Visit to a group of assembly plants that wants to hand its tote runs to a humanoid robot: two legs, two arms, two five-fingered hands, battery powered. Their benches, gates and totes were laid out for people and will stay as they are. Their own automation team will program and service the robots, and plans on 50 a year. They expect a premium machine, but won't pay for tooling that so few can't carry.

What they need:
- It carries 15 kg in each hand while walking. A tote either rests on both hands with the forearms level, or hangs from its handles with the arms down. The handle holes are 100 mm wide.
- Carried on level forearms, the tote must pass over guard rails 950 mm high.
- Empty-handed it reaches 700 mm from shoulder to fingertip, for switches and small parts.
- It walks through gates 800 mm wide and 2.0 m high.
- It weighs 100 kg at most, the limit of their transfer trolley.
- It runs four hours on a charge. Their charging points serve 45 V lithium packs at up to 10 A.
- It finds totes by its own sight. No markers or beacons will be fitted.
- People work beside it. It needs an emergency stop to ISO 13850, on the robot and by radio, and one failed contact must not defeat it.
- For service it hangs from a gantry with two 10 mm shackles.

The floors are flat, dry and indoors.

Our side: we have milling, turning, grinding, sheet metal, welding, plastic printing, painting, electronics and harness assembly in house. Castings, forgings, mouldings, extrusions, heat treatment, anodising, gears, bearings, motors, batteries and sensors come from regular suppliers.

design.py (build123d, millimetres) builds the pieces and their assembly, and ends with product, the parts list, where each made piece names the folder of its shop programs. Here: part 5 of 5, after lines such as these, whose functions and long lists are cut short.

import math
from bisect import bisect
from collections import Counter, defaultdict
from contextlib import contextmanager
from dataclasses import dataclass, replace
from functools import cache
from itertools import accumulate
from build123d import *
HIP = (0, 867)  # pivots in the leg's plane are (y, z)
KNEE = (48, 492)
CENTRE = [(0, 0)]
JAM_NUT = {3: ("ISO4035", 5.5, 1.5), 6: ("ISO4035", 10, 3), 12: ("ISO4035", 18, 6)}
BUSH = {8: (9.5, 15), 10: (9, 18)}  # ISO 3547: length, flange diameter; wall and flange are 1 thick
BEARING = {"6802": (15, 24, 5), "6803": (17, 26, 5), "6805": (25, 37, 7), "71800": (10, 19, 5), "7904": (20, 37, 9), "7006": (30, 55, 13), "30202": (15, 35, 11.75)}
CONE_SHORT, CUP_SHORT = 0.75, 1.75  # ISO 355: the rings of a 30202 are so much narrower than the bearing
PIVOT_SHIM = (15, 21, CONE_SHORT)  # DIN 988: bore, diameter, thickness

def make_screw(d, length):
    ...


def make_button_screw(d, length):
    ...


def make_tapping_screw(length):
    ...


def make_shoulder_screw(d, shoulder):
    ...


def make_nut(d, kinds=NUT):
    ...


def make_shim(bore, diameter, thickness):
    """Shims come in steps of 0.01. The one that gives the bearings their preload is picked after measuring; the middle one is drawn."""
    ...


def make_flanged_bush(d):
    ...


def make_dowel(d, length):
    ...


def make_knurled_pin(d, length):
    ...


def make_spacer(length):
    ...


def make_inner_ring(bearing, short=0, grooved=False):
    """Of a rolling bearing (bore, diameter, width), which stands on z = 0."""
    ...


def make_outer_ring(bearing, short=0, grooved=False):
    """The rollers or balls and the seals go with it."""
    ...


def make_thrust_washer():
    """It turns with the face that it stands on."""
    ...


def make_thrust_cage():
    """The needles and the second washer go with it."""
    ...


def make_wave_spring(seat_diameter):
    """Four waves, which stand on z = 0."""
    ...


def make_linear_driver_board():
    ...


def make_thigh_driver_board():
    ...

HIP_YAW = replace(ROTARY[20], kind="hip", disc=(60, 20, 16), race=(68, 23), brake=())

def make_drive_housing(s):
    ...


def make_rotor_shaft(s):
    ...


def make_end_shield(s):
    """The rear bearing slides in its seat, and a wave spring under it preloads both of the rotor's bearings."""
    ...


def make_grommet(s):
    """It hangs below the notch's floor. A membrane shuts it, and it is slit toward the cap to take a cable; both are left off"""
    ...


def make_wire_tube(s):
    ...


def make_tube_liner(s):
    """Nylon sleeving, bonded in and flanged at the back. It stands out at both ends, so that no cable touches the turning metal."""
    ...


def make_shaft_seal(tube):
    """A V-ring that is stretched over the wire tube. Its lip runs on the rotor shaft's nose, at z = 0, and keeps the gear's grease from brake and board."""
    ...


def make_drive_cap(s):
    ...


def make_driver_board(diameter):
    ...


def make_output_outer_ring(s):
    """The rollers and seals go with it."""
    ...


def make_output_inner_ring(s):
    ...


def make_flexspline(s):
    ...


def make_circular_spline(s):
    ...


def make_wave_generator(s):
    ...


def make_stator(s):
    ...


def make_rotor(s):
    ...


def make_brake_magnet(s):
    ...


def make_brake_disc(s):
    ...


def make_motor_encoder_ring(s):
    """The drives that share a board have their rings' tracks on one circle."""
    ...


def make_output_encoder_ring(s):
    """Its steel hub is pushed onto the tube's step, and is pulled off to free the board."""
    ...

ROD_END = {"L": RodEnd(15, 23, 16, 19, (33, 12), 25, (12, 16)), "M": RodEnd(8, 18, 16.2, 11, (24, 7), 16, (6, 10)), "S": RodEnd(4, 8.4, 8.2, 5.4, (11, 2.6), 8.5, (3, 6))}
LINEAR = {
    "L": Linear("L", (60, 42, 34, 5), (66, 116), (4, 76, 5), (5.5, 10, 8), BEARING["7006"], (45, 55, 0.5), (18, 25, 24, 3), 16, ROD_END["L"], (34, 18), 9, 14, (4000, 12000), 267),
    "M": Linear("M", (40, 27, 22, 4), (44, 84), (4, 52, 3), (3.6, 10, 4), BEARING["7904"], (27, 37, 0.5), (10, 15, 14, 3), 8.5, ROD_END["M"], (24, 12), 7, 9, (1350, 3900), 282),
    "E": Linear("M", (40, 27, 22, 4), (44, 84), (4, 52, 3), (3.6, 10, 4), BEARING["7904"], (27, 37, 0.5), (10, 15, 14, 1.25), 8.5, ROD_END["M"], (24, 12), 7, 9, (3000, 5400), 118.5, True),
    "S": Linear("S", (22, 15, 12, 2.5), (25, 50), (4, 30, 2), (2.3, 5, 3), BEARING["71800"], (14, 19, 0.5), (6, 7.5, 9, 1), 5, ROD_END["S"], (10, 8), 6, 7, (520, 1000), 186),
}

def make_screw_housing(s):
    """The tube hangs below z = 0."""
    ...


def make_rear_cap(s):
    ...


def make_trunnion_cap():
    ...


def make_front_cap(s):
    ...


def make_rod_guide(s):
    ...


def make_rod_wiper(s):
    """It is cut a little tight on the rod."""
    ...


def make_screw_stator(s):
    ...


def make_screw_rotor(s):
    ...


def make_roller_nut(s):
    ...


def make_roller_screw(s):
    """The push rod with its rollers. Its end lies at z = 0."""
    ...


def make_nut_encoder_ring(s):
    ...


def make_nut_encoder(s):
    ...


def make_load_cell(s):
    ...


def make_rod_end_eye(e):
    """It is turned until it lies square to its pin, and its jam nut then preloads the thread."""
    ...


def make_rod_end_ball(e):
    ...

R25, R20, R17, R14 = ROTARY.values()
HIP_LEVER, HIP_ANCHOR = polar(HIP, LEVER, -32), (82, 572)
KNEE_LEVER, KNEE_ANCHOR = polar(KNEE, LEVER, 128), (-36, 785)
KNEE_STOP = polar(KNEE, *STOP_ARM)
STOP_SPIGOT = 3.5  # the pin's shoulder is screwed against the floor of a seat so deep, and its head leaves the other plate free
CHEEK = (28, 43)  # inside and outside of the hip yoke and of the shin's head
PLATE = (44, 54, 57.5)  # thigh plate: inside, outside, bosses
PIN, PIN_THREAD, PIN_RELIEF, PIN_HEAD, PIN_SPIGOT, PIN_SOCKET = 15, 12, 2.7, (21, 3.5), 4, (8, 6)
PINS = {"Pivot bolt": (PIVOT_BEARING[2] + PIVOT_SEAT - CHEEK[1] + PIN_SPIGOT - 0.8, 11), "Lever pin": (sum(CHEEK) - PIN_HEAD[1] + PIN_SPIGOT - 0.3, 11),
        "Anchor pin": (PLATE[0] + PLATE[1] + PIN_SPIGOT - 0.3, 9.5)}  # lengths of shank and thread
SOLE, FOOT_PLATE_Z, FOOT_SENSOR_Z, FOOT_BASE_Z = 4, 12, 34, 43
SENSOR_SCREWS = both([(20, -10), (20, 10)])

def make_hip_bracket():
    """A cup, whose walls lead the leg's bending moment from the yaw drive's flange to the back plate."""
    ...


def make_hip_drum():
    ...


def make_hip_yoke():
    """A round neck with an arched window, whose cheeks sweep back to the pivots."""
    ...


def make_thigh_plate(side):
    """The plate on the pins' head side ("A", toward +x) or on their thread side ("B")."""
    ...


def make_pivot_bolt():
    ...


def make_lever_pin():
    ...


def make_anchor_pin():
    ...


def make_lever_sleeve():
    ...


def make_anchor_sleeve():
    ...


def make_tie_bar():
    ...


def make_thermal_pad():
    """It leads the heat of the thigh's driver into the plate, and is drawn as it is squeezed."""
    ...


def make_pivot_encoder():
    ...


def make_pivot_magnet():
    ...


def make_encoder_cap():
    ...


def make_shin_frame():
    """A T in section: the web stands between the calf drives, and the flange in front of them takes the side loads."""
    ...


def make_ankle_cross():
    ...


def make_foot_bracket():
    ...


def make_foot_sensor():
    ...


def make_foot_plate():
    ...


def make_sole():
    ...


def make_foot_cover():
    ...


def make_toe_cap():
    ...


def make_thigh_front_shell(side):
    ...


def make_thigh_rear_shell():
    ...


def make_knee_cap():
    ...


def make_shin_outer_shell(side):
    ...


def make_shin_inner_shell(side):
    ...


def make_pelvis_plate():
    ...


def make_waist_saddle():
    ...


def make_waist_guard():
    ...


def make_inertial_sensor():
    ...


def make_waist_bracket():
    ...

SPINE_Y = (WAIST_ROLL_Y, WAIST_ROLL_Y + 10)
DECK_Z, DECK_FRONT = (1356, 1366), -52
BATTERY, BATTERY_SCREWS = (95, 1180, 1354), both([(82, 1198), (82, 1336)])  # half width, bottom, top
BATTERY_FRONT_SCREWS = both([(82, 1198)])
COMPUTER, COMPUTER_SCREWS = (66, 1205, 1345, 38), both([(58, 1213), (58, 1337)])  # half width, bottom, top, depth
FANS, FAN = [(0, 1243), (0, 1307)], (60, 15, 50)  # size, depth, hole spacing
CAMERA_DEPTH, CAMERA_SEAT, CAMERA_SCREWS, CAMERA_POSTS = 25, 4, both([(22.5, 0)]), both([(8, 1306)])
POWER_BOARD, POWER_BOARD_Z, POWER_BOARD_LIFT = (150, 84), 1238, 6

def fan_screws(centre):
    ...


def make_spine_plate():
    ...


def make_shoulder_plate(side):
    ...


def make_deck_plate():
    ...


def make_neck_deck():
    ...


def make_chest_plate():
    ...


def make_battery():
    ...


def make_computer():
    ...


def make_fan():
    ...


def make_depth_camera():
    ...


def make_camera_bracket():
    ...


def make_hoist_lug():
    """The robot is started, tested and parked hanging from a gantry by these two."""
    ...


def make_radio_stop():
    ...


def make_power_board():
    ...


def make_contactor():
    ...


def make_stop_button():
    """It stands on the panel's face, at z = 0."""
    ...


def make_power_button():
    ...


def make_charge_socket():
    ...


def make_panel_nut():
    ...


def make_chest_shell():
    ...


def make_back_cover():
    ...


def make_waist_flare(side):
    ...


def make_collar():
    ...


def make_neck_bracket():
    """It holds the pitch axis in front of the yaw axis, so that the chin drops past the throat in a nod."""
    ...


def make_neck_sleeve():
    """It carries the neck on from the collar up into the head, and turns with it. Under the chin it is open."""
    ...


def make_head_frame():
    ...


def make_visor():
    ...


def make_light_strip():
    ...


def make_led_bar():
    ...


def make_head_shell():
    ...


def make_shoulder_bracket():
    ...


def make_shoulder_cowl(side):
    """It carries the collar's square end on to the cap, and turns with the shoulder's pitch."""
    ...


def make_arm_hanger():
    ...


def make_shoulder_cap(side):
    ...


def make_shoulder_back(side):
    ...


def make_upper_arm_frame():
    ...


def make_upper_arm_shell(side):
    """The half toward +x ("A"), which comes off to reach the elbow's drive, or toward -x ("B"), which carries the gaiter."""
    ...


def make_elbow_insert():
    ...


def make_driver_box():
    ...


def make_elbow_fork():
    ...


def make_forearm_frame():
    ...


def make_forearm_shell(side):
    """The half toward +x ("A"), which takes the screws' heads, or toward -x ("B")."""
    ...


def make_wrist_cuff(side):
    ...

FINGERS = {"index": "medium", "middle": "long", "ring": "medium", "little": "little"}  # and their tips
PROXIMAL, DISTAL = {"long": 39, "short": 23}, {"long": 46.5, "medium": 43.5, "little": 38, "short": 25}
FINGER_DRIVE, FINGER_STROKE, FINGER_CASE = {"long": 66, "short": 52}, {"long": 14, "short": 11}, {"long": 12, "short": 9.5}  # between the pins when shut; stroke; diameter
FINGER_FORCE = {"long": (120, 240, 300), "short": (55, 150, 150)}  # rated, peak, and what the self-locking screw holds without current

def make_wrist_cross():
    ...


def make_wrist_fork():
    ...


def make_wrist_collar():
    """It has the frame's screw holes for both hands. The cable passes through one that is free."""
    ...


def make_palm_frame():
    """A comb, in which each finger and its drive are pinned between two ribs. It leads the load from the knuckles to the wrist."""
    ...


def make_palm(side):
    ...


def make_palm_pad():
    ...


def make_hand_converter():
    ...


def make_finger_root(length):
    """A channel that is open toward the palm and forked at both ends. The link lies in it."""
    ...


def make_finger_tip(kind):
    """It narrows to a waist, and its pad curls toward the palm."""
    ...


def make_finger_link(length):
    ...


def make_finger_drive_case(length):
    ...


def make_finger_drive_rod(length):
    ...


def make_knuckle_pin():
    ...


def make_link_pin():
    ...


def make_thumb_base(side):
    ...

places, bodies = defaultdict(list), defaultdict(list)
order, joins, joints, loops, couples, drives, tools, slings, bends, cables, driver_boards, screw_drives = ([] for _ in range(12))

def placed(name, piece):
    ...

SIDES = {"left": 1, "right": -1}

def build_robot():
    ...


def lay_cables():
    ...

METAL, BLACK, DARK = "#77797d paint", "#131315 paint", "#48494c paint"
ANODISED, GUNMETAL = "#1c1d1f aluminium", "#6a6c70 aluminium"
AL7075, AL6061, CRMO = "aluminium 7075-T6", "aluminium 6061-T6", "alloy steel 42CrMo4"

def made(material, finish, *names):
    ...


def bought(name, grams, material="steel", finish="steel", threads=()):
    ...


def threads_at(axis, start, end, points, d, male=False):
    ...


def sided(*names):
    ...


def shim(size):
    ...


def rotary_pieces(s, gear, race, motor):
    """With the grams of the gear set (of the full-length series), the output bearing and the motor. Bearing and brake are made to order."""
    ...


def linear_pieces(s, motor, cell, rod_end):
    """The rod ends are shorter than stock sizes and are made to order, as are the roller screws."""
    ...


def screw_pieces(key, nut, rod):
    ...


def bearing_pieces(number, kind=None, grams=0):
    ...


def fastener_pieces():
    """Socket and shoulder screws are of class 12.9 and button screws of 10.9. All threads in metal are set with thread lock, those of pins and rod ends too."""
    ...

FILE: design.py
def all_pieces():
    angular, panel_thread = "angular contact ball bearing", [{"male": True, "d": 16, "pitch": 1, "from": [0, 0, 0], "to": [0, 0, -14]}]
    pieces = {
        **made("PA12", METAL, "Chest shell", "Back cover", "Head shell", "Upper arm shell A", "Upper arm shell B", "Forearm shell A", "Forearm shell B", "Thigh rear shell", "Knee cap", "Encoder cap",
               *sided("Shoulder cap", "Shoulder back", "Wrist cuff", "Thigh front shell", "Shin outer shell", "Shin inner shell")),
        **made("PA12", DARK, "Collar", "Neck sleeve", *sided("Shoulder cowl")),
        **made("PA12", BLACK, "Visor", "Waist guard", "Foot cover", "Toe cap", *sided("Waist flare", "Palm", "Thumb base"), *(f"Finger tip {kind}" for kind in DISTAL)),
        **made("PA12", "white plastic", "Light strip", "Camera bracket"),
        **made("rubber CR", "#48494c rubber", "Elbow insert"), **made("rubber NBR", "black rubber", "Sole"), **made("rubber NBR", "grey rubber", "Palm pad"),
        **made(AL6061, ANODISED, "Deck plate", "Neck deck", "Chest plate", "Head frame", *sided("Shoulder plate")),
        **made(AL6061, GUNMETAL, "Hip drum", "Driver box"), **made(AL7075, GUNMETAL, "Hip bracket", "Hip yoke"),
        **made(AL7075, ANODISED, "Pelvis plate", "Waist saddle", "Spine plate", "Hoist lug", "Foot plate", "Waist bracket", "Neck bracket", "Shoulder bracket", "Arm hanger", "Upper arm frame", "Elbow fork", "Forearm frame", "Wrist fork",
               "Wrist collar", "Palm frame", *(f"Finger root {length}" for length in PROXIMAL)),
        **made(AL7075, "aluminium", "Thigh plate A", "Thigh plate B", "Shin frame", "Foot bracket", "Trunnion cap", "Tie bar", "Lever sleeve", "Anchor sleeve"),
        **made(CRMO, "steel", "Pivot bolt", "Lever pin", "Anchor pin", "Ankle cross"), **made("phosphor bronze", "bronze", "Wrist cross"),
        **made("stainless steel 304", "steel", "Knuckle pin", "Finger link long", "Finger link short"), **made("stainless spring steel 301", "steel", "Link pin"),
        **made("FR4", "green plastic", "Driver board 66", "Driver board 48", "Linear driver board", "Thigh driver board", "Power board"),
        **rotary_pieces(R25, 420, 1140, 270), **rotary_pieces(R20, 280, 760, 150), **rotary_pieces(HIP_YAW, 280, 1100, 150), **rotary_pieces(R17, 150, 525, 110), **rotary_pieces(R14, 90, 345, 65),
        **linear_pieces(LINEAR["L"], 700, 90, 90), **linear_pieces(LINEAR["M"], 250, 35, 30), **linear_pieces(LINEAR["S"], 45, 5, 2.6),
        **screw_pieces("L", 330, 370), **screw_pieces("M", 125, 138), **screw_pieces("E", 125, 62), **screw_pieces("S", 22, 32),
        **bearing_pieces("6802"), **bearing_pieces("6803"), **bearing_pieces("6805"), **bearing_pieces("30202", "taper roller bearing", 54),
        **bearing_pieces("7006", angular, 116), **bearing_pieces("7904", angular, 36), **bearing_pieces("71800", angular, 6), **fastener_pieces(),
        **{f"Flanged bush {d}": bought(f"flanged composite bush {d} x {d + 2} x {BUSH[d][0]}", 3, finish="bronze") for d in BUSH},
        f"Spacer {POWER_BOARD_LIFT}": bought(f"aluminium spacer 3.2 x 7 x {POWER_BOARD_LIFT}", 0.5, "aluminium", "aluminium"),
        **{f"Finger drive {part} {length}": bought(f"micro linear actuator {FINGER_CASE[length]} x {shut} shut, 12 V, {rated} N, {peak} N peak, with a self-locking lead screw that holds {held} N, position sensor and CAN driver", grams, finish=finish)
           for length, shut in FINGER_DRIVE.items() for rated, peak, held in [FINGER_FORCE[length]] for part, grams, finish in (("case", round(shut * FINGER_CASE[length] ** 2 / 360), "black plastic"), ("rod", 2, "steel"))},
        **{name: {"bought": f"stainless hinge pin {name.split()[-1].replace('x', ' x ')}, knurled at one end", "material": "stainless steel 304", "finish": "steel"} for name in places if name.startswith("Knurled pin")},
        "Pivot shim": shim(PIVOT_SHIM),
        **{f"Thrust {part}": bought("needle thrust bearing AXK 2542 with two washers AS 2542", grams) for part, grams in (("washer", 7), ("cage", 14))},
        "Pivot encoder": bought("absolute magnetic encoder, 17 bit, 3.3 V, flange 47", 22, "aluminium", ANODISED),
        "LED bar": bought("LED light bar 40 x 4 with its resistors, 48 V 0.5 W", 1, "FR4", "white plastic"),
        "Pivot magnet": bought("diametric magnet 14 x 2", 2),
        "Foot sensor": bought("six-axis force sensor 58 x 22, 3000 N, CAN, 12 to 60 V", 170, "aluminium", "aluminium", threads_at("z", FOOT_PLATE_Z, FOOT_SENSOR_Z, SENSOR_SCREWS, 5)),
        "Inertial sensor": bought("inertial measuring unit, CAN, 12 to 60 V", 25, "aluminium", ANODISED),
        "Battery": bought("lithium battery 45 V 30 Ah with management board, thermistors, shut-off input, 100 A main fuse, 10 A standby fuse and keyed plugs", 7500, "aluminium", "#26282c paint",
                          threads_at("y", SPINE_Y[0], SPINE_Y[0] - 14, BATTERY_SCREWS, 6) + threads_at("y", DECK_FRONT, DECK_FRONT + 14, BATTERY_FRONT_SCREWS, 6)),
        "Computer": bought("robot computer 2070 TOPS with heat sink, 48 V 130 W", 950, "aluminium", ANODISED,
                           threads_at("y", SPINE_Y[1] + COMPUTER[3], SPINE_Y[1] + COMPUTER[3] - 8, [p for c in FANS for p in fan_screws(c)], 4)),
        "Fan": bought("fan 60 x 15, 12 V 2 W", 35, "PBT-GF30", "black plastic"),
        "Depth camera": bought("stereo depth camera 90 x 25 x 25, USB 3", 72, "aluminium", "black plastic", threads_at("y", CAMERA_DEPTH, CAMERA_DEPTH - 8, CAMERA_SCREWS, 3)),
        "Contactor": bought("DC contactor 100 A, 12 V coil", 190, "PBT-GF30", "black plastic"),
        "Radio stop": bought("radio emergency stop receiver, 12 V 1 W, two break contacts that also open when the link is lost", 45, "PC", "black plastic"),
        "Stop button": bought("emergency stop button 16 mm, two break contacts", 25, "PA6", "red plastic", panel_thread),
        "Power button": bought("push button 16 mm, one make contact", 12, "stainless steel 304", "steel", panel_thread),
        "Charge socket": bought("keyed four-pole panel socket 16 mm, shrouded, 60 V 12 A", 14, "PA6", "black plastic", panel_thread),
        "Hand converter": bought("potted DC converter, 18 to 60 V in, 12 V 3 A out, 24 x 14 x 5", 4, "PBT-GF30", "black plastic"),
        "Thermal pad": bought("self-adhesive silicone gap pad 3 W/mK, cut to 26 x 36", 9, "silicone", "grey rubber"),
        "Panel nut": bought("ring nut M16 x 1", 2, "PA6", "black plastic", [{"male": False, "d": 16, "pitch": 1, "from": [0, 0, -3], "to": [0, 0, -8]}]),
    }
    inner, outer = CHEEK
    for name, pivot, lever in (("Hip yoke", HIP, HIP_LEVER), ("Shin frame", KNEE, KNEE_LEVER)):
        pieces[name]["threads"] = threads_at("x", outer - PIN_SPIGOT, inner, [pivot], PIN_THREAD) + threads_at("x", PIN_SPIGOT - outer, -inner, [pivot], PIN_THREAD) + threads_at("x", -inner - PIN_SPIGOT, -outer, [lever], PIN_THREAD)
    pieces["Thigh plate B"]["threads"] = threads_at("x", -PLATE[0] - PIN_SPIGOT, -PLATE[2], [HIP_ANCHOR, KNEE_ANCHOR], PIN_THREAD) + threads_at("x", -PLATE[0] - STOP_SPIGOT, -PLATE[2], [KNEE_STOP], PIN_THREAD)
    for name, (shank, thread) in PINS.items():
        pieces[name]["threads"] = threads_at("z", -shank - PIN_RELIEF, -shank - thread, CENTRE, PIN_THREAD, True)
    return {name: entry for name, entry in pieces.items() if name in places}


def on_both(pose):
    return {f"{side} {joint}": value for joint, value in pose.items() for side in SIDES}


def grip(share):
    return {**{f"{finger} finger": 45 * share for finger in FINGERS}, "thumb": 12 * share, "thumb swing": 20 * share}


def stance(side, hip, knee, ankle):
    return {f"{side} hip pitch": hip, f"{side} knee": knee, f"{side} ankle pitch": ankle}


SHOW = [
    {"move": {"neck pitch": 25, **on_both({"shoulder pitch": 30, "shoulder roll": 14, "elbow": 50, "wrist pitch": -15})}, "seconds": 1},
    {"move": on_both({"shoulder roll": 4, "arm yaw": 8, "wrist pitch": 0, "wrist yaw": 12, **grip(1)}), "seconds": 0.8},
    {"move": {"neck pitch": 0, "neck yaw": 35, "waist yaw": 30, **on_both({"shoulder pitch": 20, "elbow": 80, "forearm roll": 25})}, "seconds": 1},
    {"move": {"waist roll": -5, "left hip roll": 6, "left hip yaw": 15, "left ankle roll": 6, **stance("left", 55, 75, -15)}, "seconds": 0.9},
    {"move": {"waist roll": 0, "waist yaw": 0, "neck yaw": 0, "left hip roll": 0, "left hip yaw": 0, "left ankle roll": 0, **stance("left", 0, 0, 0)}, "seconds": 0.7},
    {"move": {"right hip roll": 6, "right hip yaw": 10, "right ankle roll": 6, **stance("right", 45, 65, -15)}, "seconds": 0.7},
    {"move": {"right hip roll": 0, "right hip yaw": 0, "right ankle roll": 0, **stance("right", 0, 0, 0)}, "seconds": 0.6},
    {"move": on_both({"shoulder pitch": 55, "elbow": 35, "forearm roll": 0}), "seconds": 0.7},
    {"move": on_both({"shoulder roll": 14, "wrist yaw": 0, **grip(0)}), "seconds": 0.5},
]


if __name__ == "__main__":
    build_robot()
    lay_cables()
    assembly = Compound(children=[
        *placed("Pelvis plate", make_pelvis_plate()),  # Pelvis plate
        *placed("Inertial sensor", make_inertial_sensor()),  # Inertial sensor
        *placed("Rotor shaft 25", make_rotor_shaft(R25)),  # Rotor shaft 25
        *placed("Rotor 25", make_rotor(R25)),  # Rotor 25
        *placed("Inner ring 6805", make_inner_ring(BEARING["6805"], grooved=True)),  # Inner ring 6805
        *placed("Outer ring 6805", make_outer_ring(BEARING["6805"], grooved=True)),  # Outer ring 6805
        *placed("Output inner ring 25", make_output_inner_ring(R25)),  # Output inner ring 25
        *placed("Output outer ring 25", make_output_outer_ring(R25)),  # Output outer ring 25
        *placed("Flexspline 25", make_flexspline(R25)),  # Flexspline 25
        *placed("Wire tube 25", make_wire_tube(R25)),  # Wire tube 25
        *placed("Tube liner 25", make_tube_liner(R25)),  # Tube liner 25
        *placed("Shaft seal 20", make_shaft_seal(R25.tube)),  # Shaft seal 20
        *placed("Drive housing 25", make_drive_housing(R25)),  # Drive housing 25
        *placed("Stator 25", make_stator(R25)),  # Stator 25
        *placed("End shield 25", make_end_shield(R25)),  # End shield 25
        *placed("Wave spring 37", make_wave_spring(R25.bearing[1])),  # Wave spring 37
        *placed("Grommet 6", make_grommet(R20)),  # Grommet 6
        *placed("Brake disc 25", make_brake_disc(R25)),  # Brake disc 25
        *placed("Brake magnet 25", make_brake_magnet(R25)),  # Brake magnet 25
        *placed("Motor encoder ring 25", make_motor_encoder_ring(R25)),  # Motor encoder ring 25
        *placed("Circular spline 25", make_circular_spline(R25)),  # Circular spline 25
        *placed("Wave generator 25", make_wave_generator(R25)),  # Wave generator 25
        *placed("Driver board 66", make_driver_board(66)),  # Driver board 66
        *placed("Output encoder ring 25", make_output_encoder_ring(R25)),  # Output encoder ring 25
        *placed("Drive cap 25", make_drive_cap(R25)),  # Drive cap 25
        *placed("Hip bracket", make_hip_bracket()),  # Hip bracket
        *placed("Rotor shaft 20", make_rotor_shaft(R20)),  # Rotor shaft 20
        *placed("Rotor 20", make_rotor(R20)),  # Rotor 20
        *placed("Inner ring 6803", make_inner_ring(BEARING["6803"], grooved=True)),  # Inner ring 6803
        *placed("Outer ring 6803", make_outer_ring(BEARING["6803"], grooved=True)),  # Outer ring 6803
        *placed("Output inner ring 20", make_output_inner_ring(R20)),  # Output inner ring 20
        *placed("Output outer ring 20", make_output_outer_ring(R20)),  # Output outer ring 20
        *placed("Flexspline 20", make_flexspline(R20)),  # Flexspline 20
        *placed("Wire tube 20", make_wire_tube(R20)),  # Wire tube 20
        *placed("Tube liner 20", make_tube_liner(R20)),  # Tube liner 20
        *placed("Shaft seal 12", make_shaft_seal(R20.tube)),  # Shaft seal 12
        *placed("Drive housing 20", make_drive_housing(R20)),  # Drive housing 20
        *placed("Stator 20", make_stator(R20)),  # Stator 20
        *placed("End shield 20", make_end_shield(R20)),  # End shield 20
        *placed("Wave spring 26", make_wave_spring(R20.bearing[1])),  # Wave spring 26
        *placed("Brake disc 20", make_brake_disc(R20)),  # Brake disc 20
        *placed("Brake magnet 20", make_brake_magnet(R20)),  # Brake magnet 20
        *placed("Motor encoder ring 20", make_motor_encoder_ring(R20)),  # Motor encoder ring 20
        *placed("Circular spline 20", make_circular_spline(R20)),  # Circular spline 20
        *placed("Wave generator 20", make_wave_generator(R20)),  # Wave generator 20
        *placed("Output encoder ring 20", make_output_encoder_ring(R20)),  # Output encoder ring 20
        *placed("Rotor shaft 20 hip", make_rotor_shaft(HIP_YAW)),  # Rotor shaft 20 hip
        *placed("Output inner ring 20 hip", make_output_inner_ring(HIP_YAW)),  # Output inner ring 20 hip
        *placed("Output outer ring 20 hip", make_output_outer_ring(HIP_YAW)),  # Output outer ring 20 hip
        *placed("End shield 20 hip", make_end_shield(HIP_YAW)),  # End shield 20 hip
        *placed("Hip drum", make_hip_drum()),  # Hip drum
        *placed("Hip yoke", make_hip_yoke()),  # Hip yoke
        *placed("Thrust washer", make_thrust_washer()),  # Thrust washer
        *placed("Thrust cage", make_thrust_cage()),  # Thrust cage
        *placed("Foot bracket", make_foot_bracket()),  # Foot bracket
        *placed("Flanged bush 10", make_flanged_bush(10)),  # Flanged bush 10
        *placed("Foot sensor", make_foot_sensor()),  # Foot sensor
        *placed("Ankle cross", make_ankle_cross()),  # Ankle cross
        *placed("Foot plate", make_foot_plate()),  # Foot plate
        *placed("Foot cover", make_foot_cover()),  # Foot cover
        *placed("Toe cap", make_toe_cap()),  # Toe cap
        *placed("Sole", make_sole()),  # Sole
        *placed("Rear cap M", make_rear_cap(LINEAR["M"])),  # Rear cap M
        *placed("Nut encoder M", make_nut_encoder(LINEAR["M"])),  # Nut encoder M
        *placed("Load cell M", make_load_cell(LINEAR["M"])),  # Load cell M
        *placed("Rod end eye M", make_rod_end_eye(ROD_END["M"])),  # Rod end eye M
        *placed("Rod end ball M", make_rod_end_ball(ROD_END["M"])),  # Rod end ball M
        *placed("Jam nut M6", make_nut(6, JAM_NUT)),  # Jam nut M6
        *placed("Front cap M", make_front_cap(LINEAR["M"])),  # Front cap M
        *placed("Rod guide M", make_rod_guide(LINEAR["M"])),  # Rod guide M
        *placed("Rod wiper M", make_rod_wiper(LINEAR["M"])),  # Rod wiper M
        *placed("Roller nut M", make_roller_nut(LINEAR["M"])),  # Roller nut M
        *placed("Roller screw M", make_roller_screw(LINEAR["M"])),  # Roller screw M
        *placed("Screw rotor M", make_screw_rotor(LINEAR["M"])),  # Screw rotor M
        *placed("Screw housing M", make_screw_housing(LINEAR["M"])),  # Screw housing M
        *placed("Screw stator M", make_screw_stator(LINEAR["M"])),  # Screw stator M
        *placed("Inner ring 7904", make_inner_ring(BEARING["7904"])),  # Inner ring 7904
        *placed("Outer ring 7904", make_outer_ring(BEARING["7904"])),  # Outer ring 7904
        *placed("Nut encoder ring M", make_nut_encoder_ring(LINEAR["M"])),  # Nut encoder ring M
        *placed("Shim M", make_shim(*LINEAR["M"].shim)),  # Shim M
        *placed("Shin frame", make_shin_frame()),  # Shin frame
        *placed("Linear driver board", make_linear_driver_board()),  # Linear driver board
        *placed("Nut M6", make_nut(6)),  # Nut M6
        *placed("Rear cap L", make_rear_cap(LINEAR["L"])),  # Rear cap L
        *placed("Nut encoder L", make_nut_encoder(LINEAR["L"])),  # Nut encoder L
        *placed("Load cell L", make_load_cell(LINEAR["L"])),  # Load cell L
        *placed("Rod end eye L", make_rod_end_eye(ROD_END["L"])),  # Rod end eye L
        *placed("Rod end ball L", make_rod_end_ball(ROD_END["L"])),  # Rod end ball L
        *placed("Jam nut M12", make_nut(12, JAM_NUT)),  # Jam nut M12
        *placed("Front cap L", make_front_cap(LINEAR["L"])),  # Front cap L
        *placed("Rod guide L", make_rod_guide(LINEAR["L"])),  # Rod guide L
        *placed("Rod wiper L", make_rod_wiper(LINEAR["L"])),  # Rod wiper L
        *placed("Roller nut L", make_roller_nut(LINEAR["L"])),  # Roller nut L
        *placed("Roller screw L", make_roller_screw(LINEAR["L"])),  # Roller screw L
        *placed("Screw rotor L", make_screw_rotor(LINEAR["L"])),  # Screw rotor L
        *placed("Screw housing L", make_screw_housing(LINEAR["L"])),  # Screw housing L
        *placed("Screw stator L", make_screw_stator(LINEAR["L"])),  # Screw stator L
        *placed("Inner ring 7006", make_inner_ring(BEARING["7006"])),  # Inner ring 7006
        *placed("Outer ring 7006", make_outer_ring(BEARING["7006"])),  # Outer ring 7006
        *placed("Nut encoder ring L", make_nut_encoder_ring(LINEAR["L"])),  # Nut encoder ring L
        *placed("Shim L", make_shim(*LINEAR["L"].shim)),  # Shim L
        *placed("Thigh plate B", make_thigh_plate("B")),  # Thigh plate B
        *placed("Pivot shim", make_shim(*PIVOT_SHIM)),  # Pivot shim
        *placed("Inner ring 30202", make_inner_ring(BEARING["30202"], CONE_SHORT)),  # Inner ring 30202
        *placed("Outer ring 30202", make_outer_ring(BEARING["30202"], CUP_SHORT)),  # Outer ring 30202
        *placed("Pivot bolt", make_pivot_bolt()),  # Pivot bolt
        *placed("Lever sleeve", make_lever_sleeve()),  # Lever sleeve
        *placed("Lever pin", make_lever_pin()),  # Lever pin
        *placed("Anchor sleeve", make_anchor_sleeve()),  # Anchor sleeve
        *placed("Tie bar", make_tie_bar()),  # Tie bar
        *placed("Thigh plate A", make_thigh_plate("A")),  # Thigh plate A
        *placed("Anchor pin", make_anchor_pin()),  # Anchor pin
        *placed("Thermal pad", make_thermal_pad()),  # Thermal pad
        *placed("Thigh driver board", make_thigh_driver_board()),  # Thigh driver board
        *placed("Shin outer shell left", make_shin_outer_shell("left")),  # Shin outer shell left
        *placed("Shin inner shell left", make_shin_inner_shell("left")),  # Shin inner shell left
        *placed("Thigh front shell left", make_thigh_front_shell("left")),  # Thigh front shell left
        *placed("Knee cap", make_knee_cap()),  # Knee cap
        *placed("Thigh rear shell", make_thigh_rear_shell()),  # Thigh rear shell
        *placed("Pivot magnet", make_pivot_magnet()),  # Pivot magnet
        *placed("Pivot encoder", make_pivot_encoder()),  # Pivot encoder
        *placed("Encoder cap", make_encoder_cap()),  # Encoder cap
        *placed("Shin outer shell right", make_shin_outer_shell("right")),  # Shin outer shell right
        *placed("Shin inner shell right", make_shin_inner_shell("right")),  # Shin inner shell right
        *placed("Thigh front shell right", make_thigh_front_shell("right")),  # Thigh front shell right
        *placed("Waist saddle", make_waist_saddle()),  # Waist saddle
        *placed("Waist guard", make_waist_guard()),  # Waist guard
        *placed("Waist bracket", make_waist_bracket()),  # Waist bracket
        *placed("Spine plate", make_spine_plate()),  # Spine plate
        *placed("Deck plate", make_deck_plate()),  # Deck plate
        *placed("Contactor", make_contactor()),  # Contactor
        *placed("Radio stop", make_radio_stop()),  # Radio stop
        *placed("Hoist lug", make_hoist_lug()),  # Hoist lug
        *placed("Drive cap 20", make_drive_cap(R20)),  # Drive cap 20
        *placed("Shoulder plate left", make_shoulder_plate("left")),  # Shoulder plate left
        *placed("Shoulder plate right", make_shoulder_plate("right")),  # Shoulder plate right
        *placed("Battery", make_battery()),  # Battery
        *placed("Computer", make_computer()),  # Computer
        *placed("Fan", make_fan()),  # Fan
        *placed("Chest plate", make_chest_plate()),  # Chest plate
        *placed("Depth camera", make_depth_camera()),  # Depth camera
        *placed("Camera bracket", make_camera_bracket()),  # Camera bracket
        *placed("Spacer 6", make_spacer(6)),  # Spacer 6
        *placed("Power board", make_power_board()),  # Power board
        *placed("Rotor shaft 14", make_rotor_shaft(R14)),  # Rotor shaft 14
        *placed("Rotor 14", make_rotor(R14)),  # Rotor 14
        *placed("Inner ring 6802", make_inner_ring(BEARING["6802"], grooved=True)),  # Inner ring 6802
        *placed("Outer ring 6802", make_outer_ring(BEARING["6802"], grooved=True)),  # Outer ring 6802
        *placed("Output inner ring 14", make_output_inner_ring(R14)),  # Output inner ring 14
        *placed("Output outer ring 14", make_output_outer_ring(R14)),  # Output outer ring 14
        *placed("Flexspline 14", make_flexspline(R14)),  # Flexspline 14
        *placed("Wire tube 14", make_wire_tube(R14)),  # Wire tube 14
        *placed("Tube liner 14", make_tube_liner(R14)),  # Tube liner 14
        *placed("Shaft seal 10", make_shaft_seal(R14.tube)),  # Shaft seal 10
        *placed("Drive housing 14", make_drive_housing(R14)),  # Drive housing 14
        *placed("Stator 14", make_stator(R14)),  # Stator 14
        *placed("End shield 14", make_end_shield(R14)),  # End shield 14
        *placed("Wave spring 24", make_wave_spring(R14.bearing[1])),  # Wave spring 24
        *placed("Grommet 4.6", make_grommet(R14)),  # Grommet 4.6
        *placed("Motor encoder ring 14", make_motor_encoder_ring(R14)),  # Motor encoder ring 14
        *placed("Circular spline 14", make_circular_spline(R14)),  # Circular spline 14
        *placed("Wave generator 14", make_wave_generator(R14)),  # Wave generator 14
        *placed("Driver board 48", make_driver_board(48)),  # Driver board 48
        *placed("Output encoder ring 14", make_output_encoder_ring(R14)),  # Output encoder ring 14
        *placed("Neck deck", make_neck_deck()),  # Neck deck
        *placed("Waist flare left", make_waist_flare("left")),  # Waist flare left
        *placed("Waist flare right", make_waist_flare("right")),  # Waist flare right
        *placed("Back cover", make_back_cover()),  # Back cover
        *placed("Stop button", make_stop_button()),  # Stop button
        *placed("Panel nut", make_panel_nut()),  # Panel nut
        *placed("Power button", make_power_button()),  # Power button
        *placed("Charge socket", make_charge_socket()),  # Charge socket
        *placed("Chest shell", make_chest_shell()),  # Chest shell
        *placed("Collar", make_collar()),  # Collar
        *placed("Neck bracket", make_neck_bracket()),  # Neck bracket
        *placed("Drive cap 14", make_drive_cap(R14)),  # Drive cap 14
        *placed("Head frame", make_head_frame()),  # Head frame
        *placed("Head shell", make_head_shell()),  # Head shell
        *placed("Visor", make_visor()),  # Visor
        *placed("Light strip", make_light_strip()),  # Light strip
        *placed("LED bar", make_led_bar()),  # LED bar
        *placed("Shoulder bracket", make_shoulder_bracket()),  # Shoulder bracket
        *placed("Shoulder cowl left", make_shoulder_cowl("left")),  # Shoulder cowl left
        *placed("Shoulder cowl right", make_shoulder_cowl("right")),  # Shoulder cowl right
        *placed("Neck sleeve", make_neck_sleeve()),  # Neck sleeve
        *placed("Rotor shaft 17", make_rotor_shaft(R17)),  # Rotor shaft 17
        *placed("Rotor 17", make_rotor(R17)),  # Rotor 17
        *placed("Output inner ring 17", make_output_inner_ring(R17)),  # Output inner ring 17
        *placed("Output outer ring 17", make_output_outer_ring(R17)),  # Output outer ring 17
        *placed("Flexspline 17", make_flexspline(R17)),  # Flexspline 17
        *placed("Wire tube 17", make_wire_tube(R17)),  # Wire tube 17
        *placed("Tube liner 17", make_tube_liner(R17)),  # Tube liner 17
        *placed("Drive housing 17", make_drive_housing(R17)),  # Drive housing 17
        *placed("Stator 17", make_stator(R17)),  # Stator 17
        *placed("End shield 17", make_end_shield(R17)),  # End shield 17
        *placed("Motor encoder ring 17", make_motor_encoder_ring(R17)),  # Motor encoder ring 17
        *placed("Circular spline 17", make_circular_spline(R17)),  # Circular spline 17
        *placed("Wave generator 17", make_wave_generator(R17)),  # Wave generator 17
        *placed("Output encoder ring 17", make_output_encoder_ring(R17)),  # Output encoder ring 17
        *placed("Arm hanger", make_arm_hanger()),  # Arm hanger
        *placed("Upper arm frame", make_upper_arm_frame()),  # Upper arm frame
        *placed("Flanged bush 8", make_flanged_bush(8)),  # Flanged bush 8
        *placed("Trunnion cap", make_trunnion_cap()),  # Trunnion cap
        *placed("Roller nut E", make_roller_nut(LINEAR["E"])),  # Roller nut E
        *placed("Roller screw E", make_roller_screw(LINEAR["E"])),  # Roller screw E
        *placed("Rear cap S", make_rear_cap(LINEAR["S"])),  # Rear cap S
        *placed("Nut encoder S", make_nut_encoder(LINEAR["S"])),  # Nut encoder S
        *placed("Load cell S", make_load_cell(LINEAR["S"])),  # Load cell S
        *placed("Rod end eye S", make_rod_end_eye(ROD_END["S"])),  # Rod end eye S
        *placed("Rod end ball S", make_rod_end_ball(ROD_END["S"])),  # Rod end ball S
        *placed("Jam nut M3", make_nut(3, JAM_NUT)),  # Jam nut M3
        *placed("Front cap S", make_front_cap(LINEAR["S"])),  # Front cap S
        *placed("Rod guide S", make_rod_guide(LINEAR["S"])),  # Rod guide S
        *placed("Rod wiper S", make_rod_wiper(LINEAR["S"])),  # Rod wiper S
        *placed("Roller nut S", make_roller_nut(LINEAR["S"])),  # Roller nut S
        *placed("Roller screw S", make_roller_screw(LINEAR["S"])),  # Roller screw S
        *placed("Screw rotor S", make_screw_rotor(LINEAR["S"])),  # Screw rotor S
        *placed("Screw housing S", make_screw_housing(LINEAR["S"])),  # Screw housing S
        *placed("Screw stator S", make_screw_stator(LINEAR["S"])),  # Screw stator S
        *placed("Inner ring 71800", make_inner_ring(BEARING["71800"])),  # Inner ring 71800
        *placed("Outer ring 71800", make_outer_ring(BEARING["71800"])),  # Outer ring 71800
        *placed("Nut encoder ring S", make_nut_encoder_ring(LINEAR["S"])),  # Nut encoder ring S
        *placed("Shim S", make_shim(*LINEAR["S"].shim)),  # Shim S
        *placed("Wrist fork", make_wrist_fork()),  # Wrist fork
        *placed("Wrist cross", make_wrist_cross()),  # Wrist cross
        *placed("Elbow fork", make_elbow_fork()),  # Elbow fork
        *placed("Forearm frame", make_forearm_frame()),  # Forearm frame
        *placed("Nut M3", make_nut(3)),  # Nut M3
        *placed("Upper arm shell A", make_upper_arm_shell("A")),  # Upper arm shell A
        *placed("Upper arm shell B", make_upper_arm_shell("B")),  # Upper arm shell B
        *placed("Elbow insert", make_elbow_insert()),  # Elbow insert
        *placed("Driver box", make_driver_box()),  # Driver box
        *placed("Shoulder back left", make_shoulder_back("left")),  # Shoulder back left
        *placed("Shoulder cap left", make_shoulder_cap("left")),  # Shoulder cap left
        *placed("Wrist cuff left", make_wrist_cuff("left")),  # Wrist cuff left
        *placed("Forearm shell B", make_forearm_shell("B")),  # Forearm shell B
        *placed("Forearm shell A", make_forearm_shell("A")),  # Forearm shell A
        *placed("Finger tip long", make_finger_tip("long")),  # Finger tip long
        *placed("Finger tip medium", make_finger_tip("medium")),  # Finger tip medium
        *placed("Finger tip little", make_finger_tip("little")),  # Finger tip little
        *placed("Finger link long", make_finger_link("long")),  # Finger link long
        *placed("Finger root long", make_finger_root("long")),  # Finger root long
        *placed("Finger drive case long", make_finger_drive_case("long")),  # Finger drive case long
        *placed("Finger drive rod long", make_finger_drive_rod("long")),  # Finger drive rod long
        *placed("Finger tip short", make_finger_tip("short")),  # Finger tip short
        *placed("Finger link short", make_finger_link("short")),  # Finger link short

        *placed("Finger root short", make_finger_root("short")),  # Finger root short
        *placed("Finger drive case short", make_finger_drive_case("short")),  # Finger drive case short
        *placed("Finger drive rod short", make_finger_drive_rod("short")),  # Finger drive rod short
        *placed("Thumb base left", make_thumb_base("left")),  # Thumb base left
        *placed("Palm left", make_palm("left")),  # Palm left
        *placed("Palm frame", make_palm_frame()),  # Palm frame
        *placed("Wrist collar", make_wrist_collar()),  # Wrist collar
        *placed("Hand converter", make_hand_converter()),  # Hand converter
        *placed("Knuckle pin", make_knuckle_pin()),  # Knuckle pin
        *placed("Link pin", make_link_pin()),  # Link pin
        *placed("Palm pad", make_palm_pad()),  # Palm pad
        *placed("Shoulder back right", make_shoulder_back("right")),  # Shoulder back right
        *placed("Shoulder cap right", make_shoulder_cap("right")),  # Shoulder cap right
        *placed("Wrist cuff right", make_wrist_cuff("right")),  # Wrist cuff right
        *placed("Thumb base right", make_thumb_base("right")),  # Thumb base right
        *placed("Palm right", make_palm("right")),  # Palm right
        *placed("Button screw M3x10", make_button_screw(3, 10)),  # Button screw M3x10
        *placed("Button screw M4x16", make_button_screw(4, 16)),  # Button screw M4x16
        *placed("Knurled pin 2x14", make_knurled_pin(2, 14)),  # Knurled pin 2x14
        *placed("Dowel 4x20", make_dowel(4, 20)),  # Dowel 4x20
        *placed("Hardened dowel 8x40", make_dowel(8, 40)),  # Hardened dowel 8x40
        *placed("Hardened dowel 8x60", make_dowel(8, 60)),  # Hardened dowel 8x60
        *placed("Knurled pin 2x8", make_knurled_pin(2, 8)),  # Knurled pin 2x8
        *placed("Knurled pin 2x16", make_knurled_pin(2, 16)),  # Knurled pin 2x16
        *placed("Knurled pin 2x22", make_knurled_pin(2, 22)),  # Knurled pin 2x22
        *placed("Knurled pin 3x30", make_knurled_pin(3, 30)),  # Knurled pin 3x30
        *placed("Screw M2x8", make_screw(2, 8)),  # Screw M2x8
        *placed("Screw M2.5x8", make_screw(2.5, 8)),  # Screw M2.5x8
        *placed("Screw M2.5x12", make_screw(2.5, 12)),  # Screw M2.5x12
        *placed("Screw M3x6", make_screw(3, 6)),  # Screw M3x6
        *placed("Screw M3x10", make_screw(3, 10)),  # Screw M3x10
        *placed("Screw M3x12", make_screw(3, 12)),  # Screw M3x12
        *placed("Screw M3x14", make_screw(3, 14)),  # Screw M3x14
        *placed("Screw M3x16", make_screw(3, 16)),  # Screw M3x16
        *placed("Screw M3x20", make_screw(3, 20)),  # Screw M3x20
        *placed("Screw M3x25", make_screw(3, 25)),  # Screw M3x25
        *placed("Screw M3x30", make_screw(3, 30)),  # Screw M3x30
        *placed("Screw M3x35", make_screw(3, 35)),  # Screw M3x35
        *placed("Screw M4x12", make_screw(4, 12)),  # Screw M4x12
        *placed("Screw M4x14", make_screw(4, 14)),  # Screw M4x14
        *placed("Screw M4x16", make_screw(4, 16)),  # Screw M4x16
        *placed("Screw M4x20", make_screw(4, 20)),  # Screw M4x20
        *placed("Screw M4x30", make_screw(4, 30)),  # Screw M4x30
        *placed("Screw M4x35", make_screw(4, 35)),  # Screw M4x35
        *placed("Screw M5x12", make_screw(5, 12)),  # Screw M5x12
        *placed("Screw M5x14", make_screw(5, 14)),  # Screw M5x14
        *placed("Screw M5x16", make_screw(5, 16)),  # Screw M5x16
        *placed("Screw M5x20", make_screw(5, 20)),  # Screw M5x20
        *placed("Screw M5x30", make_screw(5, 30)),  # Screw M5x30
        *placed("Screw M6x14", make_screw(6, 14)),  # Screw M6x14
        *placed("Screw M6x16", make_screw(6, 16)),  # Screw M6x16
        *placed("Screw M6x20", make_screw(6, 20)),  # Screw M6x20
        *placed("Screw M6x25", make_screw(6, 25)),  # Screw M6x25
        *placed("Screw M6x45", make_screw(6, 45)),  # Screw M6x45
        *placed("Screw M8x14", make_screw(8, 14)),  # Screw M8x14
        *placed("Shoulder screw 4x35", make_shoulder_screw(4, 35)),  # Shoulder screw 4x35
        *placed("Shoulder screw 4x40", make_shoulder_screw(4, 40)),  # Shoulder screw 4x40
        *placed("Shoulder screw 8x20", make_shoulder_screw(8, 20)),  # Shoulder screw 8x20
        *placed("Shoulder screw 8x30", make_shoulder_screw(8, 30)),  # Shoulder screw 8x30
        *placed("Shoulder screw 8x70", make_shoulder_screw(8, 70)),  # Shoulder screw 8x70
        *placed("Shoulder screw 10x16", make_shoulder_screw(10, 16)),  # Shoulder screw 10x16
        *placed("Tapping screw 13", make_tapping_screw(13)),  # Tapping screw 13
        *placed("Tapping screw 22", make_tapping_screw(22)),  # Tapping screw 22
        *placed("Tapping screw 32", make_tapping_screw(32)),  # Tapping screw 32
    ])
    product = {
        "name": "CX-X01 humanoid robot",
        "yearly": 50,
        "pieces": all_pieces(),
        "bodies": dict(bodies),
        "joins": joins,
        "joints": joints,
        "loops": loops,
        "couples": couples,
        "slings": slings,
        "bends": bends,
        "drives": drives,
        "tools": tools,
        "tolerances": {"together": [["Thigh plate A", "Thigh plate B"]]},  # the anchor pins' holes are reamed in line once the plates stand on their tie bars
        "balances": True,
        # Rails
        #   Battery: 45 V (50.4 V full), 30 Ah, 100 A behind its own fuse. Its management board takes 10 A from the charge socket, and the power button wakes it.
        #   Bus: from the battery through the contactor, on 16 mm2 leads, to two M6 terminals for 160 A on the power board.
        #     Its 58 V blade fuses break 1000 A: each leg 30 A, each hip 10 A, waist roll 10 A, each arm 10 A, neck 5 A.
        #     The drivers hold a branch to its fuse, and to half as much again for two seconds: 1.35 kW and 2 kW in a leg. Peak torque comes at low speed, where the bus gives less than the motor takes.
        #   Standby: from the battery ahead of the contactor, behind a 10 A fuse in the battery. It feeds the computer (130 W), the precharge and the power board's 12 V, and takes back braking current.
        #   Each driver board makes its own 12 V for the gates and 3.3 V for the controller and encoders, and a crystal times its CAN. The computer gives the fans 12 V and the camera USB.
        #   Hand: a converter in the palm makes 12 V, 3 A for the six finger drives, which have their own drivers.
        # Drives
        #   A branch is one cable of PTFE cores, bus and CAN, that is looped from board to board. Where it passes a wire tube, its crimped contacts are pushed into their plug afterwards.
        #   leg, 2.5 mm2, with crimped 50 A contacts at the power board and an XT60 in the thigh: hip's board, knee's board. From the hip's board a 10 A fuse feeds inner calf, outer calf and foot sensor.
        #   hip: hip roll, hip yaw. The inertial sensor is spliced on behind the left hip roll, and the waist yaw comes before the right one.
        #   arm: shoulder pitch, shoulder roll, arm yaw, elbow, forearm roll, back wrist, front wrist, hand.
        #   neck: yaw, pitch, light strip.
        #   Each CAN pair ends in 120 ohm on the power board, and in 120 ohm on its last driver, whose solder jumper is closed: outer calf, hip yaw, waist roll, front wrist, neck pitch.
        #   Rotary drives: motor, both ring encoders and brake (size 25 and shoulder rolls, held off at half duty) are wired to the board inside.
        #   Linear drives: motor, nut encoder and load cell (the elbows have none) are wired to their board, which amplifies the cell's bridge. The encoders count turns without a supply.
        #     The hip's and knee's pivot encoders go to the knee's board.
        #   Motor amps, rated and peak: size 25, 12 and 21; size 20, 6 and 12; calves, 9 and 25; elbows, 9 and 16; wrists, 0.9 and 1.7. Their boards bear 13 A, and twice that for two seconds.
        #     Size 17, 3 and 7; size 14, 1 and 4. Their boards bear 6 A, and twice that likewise. Hips and knees, 26 and 80, on the thigh driver boards.
        # Start: on a reset from the computer the power board precharges the bus to 90%, and only then closes the contactor. Releasing the stop starts nothing.
        # Stop: the button and the radio stop lie in series, in two channels. On a break the drives set the load down and crouch; 3 s later each channel's timer cuts the contactor's coil,
        #   and the brakes close. If the bus stays up, the battery is shut off. The screw drives have no brake, so the robot is started, tested and parked hanging from its hoist lugs.
        "cables": cables,
        "order": order,
        "show": SHOW,
        "spec": {"grams": 82500, "size": [None, None, 1750], "volts": 45, "run_hours": 4},
    }
